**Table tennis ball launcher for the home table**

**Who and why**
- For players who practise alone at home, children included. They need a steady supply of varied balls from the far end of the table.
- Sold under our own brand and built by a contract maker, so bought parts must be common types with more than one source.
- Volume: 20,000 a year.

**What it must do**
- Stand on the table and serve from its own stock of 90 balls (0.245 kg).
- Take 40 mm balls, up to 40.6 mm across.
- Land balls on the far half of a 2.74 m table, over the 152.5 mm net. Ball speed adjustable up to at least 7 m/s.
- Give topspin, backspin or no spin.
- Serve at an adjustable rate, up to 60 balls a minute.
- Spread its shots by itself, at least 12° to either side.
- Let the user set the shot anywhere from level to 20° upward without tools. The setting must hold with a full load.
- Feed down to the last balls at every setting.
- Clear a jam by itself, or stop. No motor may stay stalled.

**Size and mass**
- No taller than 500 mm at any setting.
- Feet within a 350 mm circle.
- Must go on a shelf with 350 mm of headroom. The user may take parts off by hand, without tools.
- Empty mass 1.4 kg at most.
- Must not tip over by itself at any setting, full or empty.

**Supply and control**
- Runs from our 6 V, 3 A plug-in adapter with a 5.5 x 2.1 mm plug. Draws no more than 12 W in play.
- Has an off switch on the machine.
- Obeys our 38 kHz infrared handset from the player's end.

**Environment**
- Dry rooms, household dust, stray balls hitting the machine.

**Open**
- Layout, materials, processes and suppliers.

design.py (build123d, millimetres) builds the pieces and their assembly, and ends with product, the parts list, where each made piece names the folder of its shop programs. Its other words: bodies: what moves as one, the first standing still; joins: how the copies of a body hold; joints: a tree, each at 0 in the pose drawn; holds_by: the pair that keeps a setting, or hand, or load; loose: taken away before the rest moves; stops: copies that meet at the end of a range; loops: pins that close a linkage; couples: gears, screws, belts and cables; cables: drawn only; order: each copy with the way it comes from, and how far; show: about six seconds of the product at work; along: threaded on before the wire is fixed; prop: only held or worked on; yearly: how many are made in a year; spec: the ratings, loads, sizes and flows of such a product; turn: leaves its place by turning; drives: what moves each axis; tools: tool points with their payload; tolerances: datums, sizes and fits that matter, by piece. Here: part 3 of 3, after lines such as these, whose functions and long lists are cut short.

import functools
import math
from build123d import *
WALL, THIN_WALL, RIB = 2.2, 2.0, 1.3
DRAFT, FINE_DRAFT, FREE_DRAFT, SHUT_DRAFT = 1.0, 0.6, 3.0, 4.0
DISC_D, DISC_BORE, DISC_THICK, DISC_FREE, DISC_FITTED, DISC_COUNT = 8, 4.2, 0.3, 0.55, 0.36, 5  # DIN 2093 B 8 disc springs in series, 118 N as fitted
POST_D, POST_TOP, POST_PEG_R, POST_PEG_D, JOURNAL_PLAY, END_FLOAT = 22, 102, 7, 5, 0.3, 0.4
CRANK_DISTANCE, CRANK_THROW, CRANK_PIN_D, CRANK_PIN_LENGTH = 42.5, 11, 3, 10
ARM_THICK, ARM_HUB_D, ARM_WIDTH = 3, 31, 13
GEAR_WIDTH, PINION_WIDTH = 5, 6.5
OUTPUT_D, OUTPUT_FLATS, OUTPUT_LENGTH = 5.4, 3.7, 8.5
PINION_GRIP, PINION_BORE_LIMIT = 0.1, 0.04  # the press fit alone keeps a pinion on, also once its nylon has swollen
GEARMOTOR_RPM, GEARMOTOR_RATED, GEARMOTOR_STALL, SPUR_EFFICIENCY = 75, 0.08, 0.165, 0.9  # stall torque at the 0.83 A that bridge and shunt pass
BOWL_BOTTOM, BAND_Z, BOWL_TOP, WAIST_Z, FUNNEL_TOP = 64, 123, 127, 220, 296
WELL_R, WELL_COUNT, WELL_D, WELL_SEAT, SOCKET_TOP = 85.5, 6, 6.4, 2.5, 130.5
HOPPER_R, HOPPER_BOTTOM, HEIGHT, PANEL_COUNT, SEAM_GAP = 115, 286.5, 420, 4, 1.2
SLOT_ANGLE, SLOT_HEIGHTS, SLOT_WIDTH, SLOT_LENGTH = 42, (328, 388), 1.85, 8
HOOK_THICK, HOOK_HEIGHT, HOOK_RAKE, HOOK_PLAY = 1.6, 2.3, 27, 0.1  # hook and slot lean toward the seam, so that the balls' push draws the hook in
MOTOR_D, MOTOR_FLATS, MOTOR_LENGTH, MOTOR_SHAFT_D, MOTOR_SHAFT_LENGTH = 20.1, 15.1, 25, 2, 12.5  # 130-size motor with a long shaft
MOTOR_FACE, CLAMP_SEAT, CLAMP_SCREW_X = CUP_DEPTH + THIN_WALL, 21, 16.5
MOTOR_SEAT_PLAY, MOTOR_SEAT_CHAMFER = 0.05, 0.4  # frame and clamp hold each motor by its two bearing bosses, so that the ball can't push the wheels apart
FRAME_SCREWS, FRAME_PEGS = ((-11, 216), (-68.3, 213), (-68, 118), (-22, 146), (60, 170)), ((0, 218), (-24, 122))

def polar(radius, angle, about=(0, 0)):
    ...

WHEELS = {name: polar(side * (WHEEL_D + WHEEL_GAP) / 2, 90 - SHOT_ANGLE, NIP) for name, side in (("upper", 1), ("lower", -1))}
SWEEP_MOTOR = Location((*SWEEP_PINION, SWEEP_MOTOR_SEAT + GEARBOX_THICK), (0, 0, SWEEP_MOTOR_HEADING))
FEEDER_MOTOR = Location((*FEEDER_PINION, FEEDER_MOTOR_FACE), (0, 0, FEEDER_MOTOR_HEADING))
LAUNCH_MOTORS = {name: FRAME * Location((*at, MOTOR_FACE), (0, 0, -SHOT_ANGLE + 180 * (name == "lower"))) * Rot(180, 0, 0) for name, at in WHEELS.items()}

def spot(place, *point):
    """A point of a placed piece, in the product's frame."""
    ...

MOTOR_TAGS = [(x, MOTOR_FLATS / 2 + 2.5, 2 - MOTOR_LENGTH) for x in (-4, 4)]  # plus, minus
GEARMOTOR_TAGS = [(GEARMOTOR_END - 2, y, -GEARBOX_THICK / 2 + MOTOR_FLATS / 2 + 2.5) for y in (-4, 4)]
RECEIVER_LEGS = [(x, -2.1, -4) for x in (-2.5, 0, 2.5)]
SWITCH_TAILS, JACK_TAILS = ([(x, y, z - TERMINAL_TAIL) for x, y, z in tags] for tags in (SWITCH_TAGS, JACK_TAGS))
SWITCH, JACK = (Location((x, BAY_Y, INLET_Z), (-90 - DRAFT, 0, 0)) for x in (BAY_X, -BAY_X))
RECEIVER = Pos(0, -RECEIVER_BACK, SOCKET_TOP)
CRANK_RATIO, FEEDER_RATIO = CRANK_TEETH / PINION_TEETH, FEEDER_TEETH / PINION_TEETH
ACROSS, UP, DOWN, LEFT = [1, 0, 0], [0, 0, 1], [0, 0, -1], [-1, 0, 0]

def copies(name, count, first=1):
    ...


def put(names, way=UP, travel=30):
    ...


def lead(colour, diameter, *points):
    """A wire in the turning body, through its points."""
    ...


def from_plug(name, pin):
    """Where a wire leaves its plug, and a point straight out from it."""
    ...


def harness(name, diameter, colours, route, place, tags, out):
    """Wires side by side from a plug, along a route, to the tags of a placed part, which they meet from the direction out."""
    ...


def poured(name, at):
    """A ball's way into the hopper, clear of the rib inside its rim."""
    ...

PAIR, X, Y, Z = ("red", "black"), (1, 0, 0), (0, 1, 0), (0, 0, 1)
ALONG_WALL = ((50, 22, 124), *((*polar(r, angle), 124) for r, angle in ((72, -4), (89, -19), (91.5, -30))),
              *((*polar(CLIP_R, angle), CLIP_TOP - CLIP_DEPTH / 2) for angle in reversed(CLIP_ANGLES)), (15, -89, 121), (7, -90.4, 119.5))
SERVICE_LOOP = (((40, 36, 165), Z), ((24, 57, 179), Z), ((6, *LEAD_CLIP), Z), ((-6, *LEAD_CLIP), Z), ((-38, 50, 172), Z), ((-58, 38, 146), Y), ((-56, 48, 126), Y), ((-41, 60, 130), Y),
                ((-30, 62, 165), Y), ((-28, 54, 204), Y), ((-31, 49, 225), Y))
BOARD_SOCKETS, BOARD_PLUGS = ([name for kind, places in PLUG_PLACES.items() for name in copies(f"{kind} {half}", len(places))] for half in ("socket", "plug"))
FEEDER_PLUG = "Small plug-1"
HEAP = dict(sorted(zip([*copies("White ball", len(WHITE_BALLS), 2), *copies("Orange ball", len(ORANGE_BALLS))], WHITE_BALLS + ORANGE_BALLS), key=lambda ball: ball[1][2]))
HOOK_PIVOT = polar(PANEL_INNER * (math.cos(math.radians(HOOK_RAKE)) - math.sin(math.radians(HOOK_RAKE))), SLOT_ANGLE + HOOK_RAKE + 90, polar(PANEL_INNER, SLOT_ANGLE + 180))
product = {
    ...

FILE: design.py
    "loops": [{"between": ["neck", "crank"], "type": "slot", "at": [0, -CRANK_DISTANCE - CRANK_THROW, POST_TOP + ARM_THICK / 2], "axis": UP, "along": [0, 1, 0]}],
    "couples": [
        {"follows": "sweep pinion", "drive": "crank", "ratio": -CRANK_RATIO, "between": ["Pinion-1", "Crank wheel-1"]},
        {"follows": "feeder pinion", "drive": "feeder", "ratio": -FEEDER_RATIO, "between": ["Pinion-2", "Feeder gear-1"]},
    ],
    "drives": [
        *[{"joint": joint, "by": [f"Gearmotor-{k}", f"Gearmotor shaft-{k}"], "rated": round(GEARMOTOR_RATED * ratio * SPUR_EFFICIENCY, 2),
           "peak": round(GEARMOTOR_STALL * ratio * SPUR_EFFICIENCY, 2), "speed": 6 * GEARMOTOR_RPM / ratio} for k, joint, ratio in ((1, "crank", CRANK_RATIO), (2, "feeder", FEEDER_RATIO))],
        *[{"joint": f"{name} wheel", "by": [f"Launch motor-{k}", f"Launch motor shaft-{k}"], "rated": 0.0023, "peak": 0.0093, "speed": 36000} for k, name in enumerate(WHEELS, 1)],
    ],
    # The rated load is a hopper of 90 balls; the work itself leaves by the port
    "tools": [{"on": "Funnel-1", "at": [0, 0, FUNNEL_TOP], "payload_kg": 0.245}],
    # The adapter and a 38 kHz infrared handset (keys for start, each wheel's speed, feed rate and sweep) are bought and packed loose with the machine
    # Supply: 6 V 3 A from the plug-in adapter, through the supply socket and the rocker switch (the stop) to the latching plug J1, 22 AWG; 2 A resettable fuse on the board.
    # 6 V rail: upper wheel on MOSFET Q2 by J2, lower wheel on Q3 by J3 (0.5 A running, 1.9 A starting, 24 AWG), each with a shunt and a 0.75 A resettable fuse of its own;
    # feeder by J4 and sweep by J5 on the two bridges of U3 (0.25 A running, 0.83 A stalled, 24 AWG).
    # The controller reads all four shunts against ground. A stalled wheel stops all motors within a second; a jammed feeder backs up and tries again.
    # It ramps both wheels up together, so that they draw in a waiting ball within the adapter's current, and starts the feeder last and stops it first.
    # 3.3 V rail, 30 mA, from regulator U1: controller U2, and the infrared receiver by J6 (28 AWG).
    # Leads are crimped in their plugs and terminals, and soldered to motors and receiver before these are fitted; the contacts inside plugs and sockets aren't drawn
    "cables": [
        lead("red", 1.6, spot(JACK, *JACK_TAILS[1]), (-21, 58, 107), (-8, 50, 106), (7, 48, 106), (19, 53, 107), spot(SWITCH, *SWITCH_TAILS[0])),
        lead("red", 1.6, spot(SWITCH, *SWITCH_TAILS[1]), (32, 54.5, 107), (44, 56, 112), (49, 52, 126), (49, 48, 142), *reversed(from_plug("supply", 0))),
        lead("black", 1.6, spot(JACK, *JACK_TAILS[0]), (-26, 57, 105), (-12, 47, 101), (10, 47, 101), (28, 54, 101), (48, 60, 110), (52, 55, 139), *reversed(from_plug("supply", 1))),
        *harness("upper", 1.3, PAIR, [((46, -2, 158), Y), ((44, -24, 170), Y), ((35, -41, 184), Y)], LAUNCH_MOTORS["upper"], MOTOR_TAGS, (0, 9, 0)),
        # Both launch motors face the same way, so the lower one's leads are crossed: red goes to its minus tag, and the two tyres run forward at the nip.
        *harness("lower", 1.3, PAIR, [((48, -2, 131), Y), ((50, -20, 156), Z), ((41, -40, 168), Y)], LAUNCH_MOTORS["lower"], MOTOR_TAGS[::-1], (0, 10, 0)),
        *harness("sweep", 1.3, PAIR, [((50, 28, 145), Y), ((60, 4, 122), Y)], SWEEP_MOTOR, GEARMOTOR_TAGS, (0, 0, 10)),
        *harness("feeder", 1.3, PAIR, SERVICE_LOOP, FEEDER_MOTOR, GEARMOTOR_TAGS, (0, -9, 4)),
        *harness("receiver", 0.9, ("yellow", "black", "red"), [(point, Z) for point in ALONG_WALL], RECEIVER, RECEIVER_LEGS, (0, -0.1, -4)),
    ],
    "order": [
        put("Base-1"), put(copies("Leg", 3), DOWN, 40), put(copies("Leg screw", 3), DOWN), put(copies("Foot pad", 3), DOWN, 10),
        *[{"put": [f"Friction washer-{k}"], "path": [[3 * side, 0, 0], [0, 0, 30]]} for k, side in ((1, 1), (2, -1))],
        {"group": "launcher", "steps": [
            put("Bowl-1"), put("Supply socket-1", Y), put("Socket nut-1", (0, -1, 0), 20), put("Rocker switch-1", Y),
            put([*copies("Switch terminal", 2), *copies("Socket terminal", 2)], (0, *polar(-1, -DRAFT)), 8),
            # Each pinion is pressed on against an anvil under the gearbox, in line with its shaft.
            {"group": "sweep motor", "steps": [put(["Gearmotor-1", "Gearmotor shaft-1"]), put("Motor capacitor-3"), put("Pinion-1")]},
            put("@sweep motor", UP, 70), put(copies("Gearmotor screw", 2), UP, 60),
            {"group": "crank", "steps": [put("Crank wheel-1"), put("Crank pin-1")]},
            put("@crank", UP, 50), put("Crank washer-1", UP, 40), put("Crank screw-1", UP, 50),
            put("Pivot bush-1", DOWN, 45), put("Neck-1", DOWN, 50), put("Slotted arm-1", UP, 40), put("Arm screw-1", UP, 40), put("Infrared receiver-1"),
            {"group": "launch unit", "steps": [
                put("Right frame-1"),
                *[step for k in (1, 2) for step in (
                    {"group": f"motor {k}", "steps": [put([f"Launch motor-{k}", f"Launch motor shaft-{k}"]), put(f"Motor capacitor-{k}", LEFT, 40)]},
                    put(f"@motor {k}", ACROSS, 50))],
                put(copies("Motor clamp", 2), ACROSS), put(copies("Clamp screw", 4), ACROSS, 40),
                # Each wheel is pressed on against an anvil under the shaft's rear end, which the clamp leaves bare.
                *[step for k in (1, 2) for step in ({"group": f"wheel {k}", "steps": [put(f"Wheel hub-{k}"), put(f"Tyre-{k}", LEFT)]}, put(f"@wheel {k}", LEFT))],
                put("Left frame-1", LEFT), put(copies("Frame screw", len(FRAME_SCREWS)), LEFT, 60),
                {"group": "board", "steps": [put("Control board-1"), put(BOARD_SOCKETS, ACROSS)]},
                put("@board", ACROSS, 40), put(copies("Board screw", 4), ACROSS, 50)]},
            put("@launch unit", UP, 40), put(copies("Foot screw", 4), UP, 140), put([plug for plug in BOARD_PLUGS if plug != FEEDER_PLUG], ACROSS, 15),
            {"group": "feeder", "steps": [
                put("Funnel-1"), put("Feeder gear-1", DOWN, 45), put("Thrust washer-1", UP, 60), put("Feeder rotor-1", UP, 60), put("Rotor screw-1", UP, 50),
                put("Baffle-1"), put(copies("Baffle screw", 2)),
                {"group": "feeder motor", "steps": [put(["Gearmotor-2", "Gearmotor shaft-2"]), put("Motor capacitor-4"), put("Pinion-2")]},
                put("@feeder motor", DOWN), put(copies("Gearmotor screw", 2, 3), DOWN, 40), put("Body shell-1", DOWN), put(copies("Funnel screw", 4), DOWN, 110)]},
            # The feeder is held 120 above its place while its lead is plugged in and clipped; the service loop then folds into the empty rear left quarter.
            put(FEEDER_PLUG, ACROSS, 15), put("@feeder", UP, 120), put(copies("Bowl screw", WELL_COUNT), DOWN, 80)]},
        # The tilt screw is set by travel, not by torque: run in until the disc springs stand 1.8 high, 1.4 turns after they touch.
        # The user aims by pressing 8 N down on the hopper's front or rear rim, which lifts no foot.
        {"group": "tilt screw", "steps": [put("Tilt screw-1"), *[put(disc, LEFT, 45) for disc in reversed(copies("Disc spring", DISC_COUNT))], put("Tilt washer-1", LEFT, 45)]},
        put("@launcher"), put("Tilt nut-1", LEFT, 100), put("@tilt screw", ACROSS, 140),
        # The panels are hooked into a ring, each along its hooks' rake; the last swings into both its seams at once.
        # Seated in the funnel's four loops, the panels have too little play to unhook, and any push from inside draws the seams tight.
        {"group": "hopper", "steps": [
            put("Hopper panel-1"), *[put(f"Hopper panel-{k}", (*polar(-1, SLOT_ANGLE + HOOK_RAKE + (k - 3) * 90), 0), 15) for k in (2, 3)],
            {"put": ["Hopper panel-4"], "turn": {"at": [*HOOK_PIVOT, HEIGHT], "axis": UP, "angle": -4}, "from": UP, "travel": 150}]},
        put("@hopper"),
        *[poured(ball, at) for ball, at in HEAP.items()],
        put("White ball-1", (0, -1, 0), 45),
    ],
    "show": [
        {"move": {"tilt": -6}, "seconds": 0.5},
        {"move": {"tilt": 8}, "seconds": 0.8},
        {"move": {"upper wheel": 1440, "lower wheel": 1080}, "seconds": 0.6, "steady": True},
        {"move": {"crank": 360, "feeder": 360, "upper wheel": 7200, "lower wheel": 5400}, "seconds": 3.6, "steady": True},
        {"move": {"shot": 200, "upper wheel": 8640, "lower wheel": 6480}, "seconds": 0.5, "steady": True},
    ],
    "tolerances": {
        "Pinion": {"features": [{"at": [(OUTPUT_D - PINION_GRIP) / 2, 0, PINION_WIDTH / 2], "size": [-PINION_BORE_LIMIT, PINION_BORE_LIMIT]}]},
        "Right frame": {"features": [{"at": [*centre, MOTOR_FACE - THIN_WALL / 2], "size": [-MOTOR_SEAT_PLAY, MOTOR_SEAT_PLAY]} for centre in WHEELS.values()]},
        "Motor clamp": {"features": [{"at": [0, 0, MOTOR_FACE + MOTOR_LENGTH - CLAMP_SEAT + THIN_WALL / 2], "size": [-MOTOR_SEAT_PLAY, MOTOR_SEAT_PLAY]}]},
    },
    "spec": {"grams": 1150, "size": [None, None, HEIGHT], "volts": 6, "watts": 12},
}
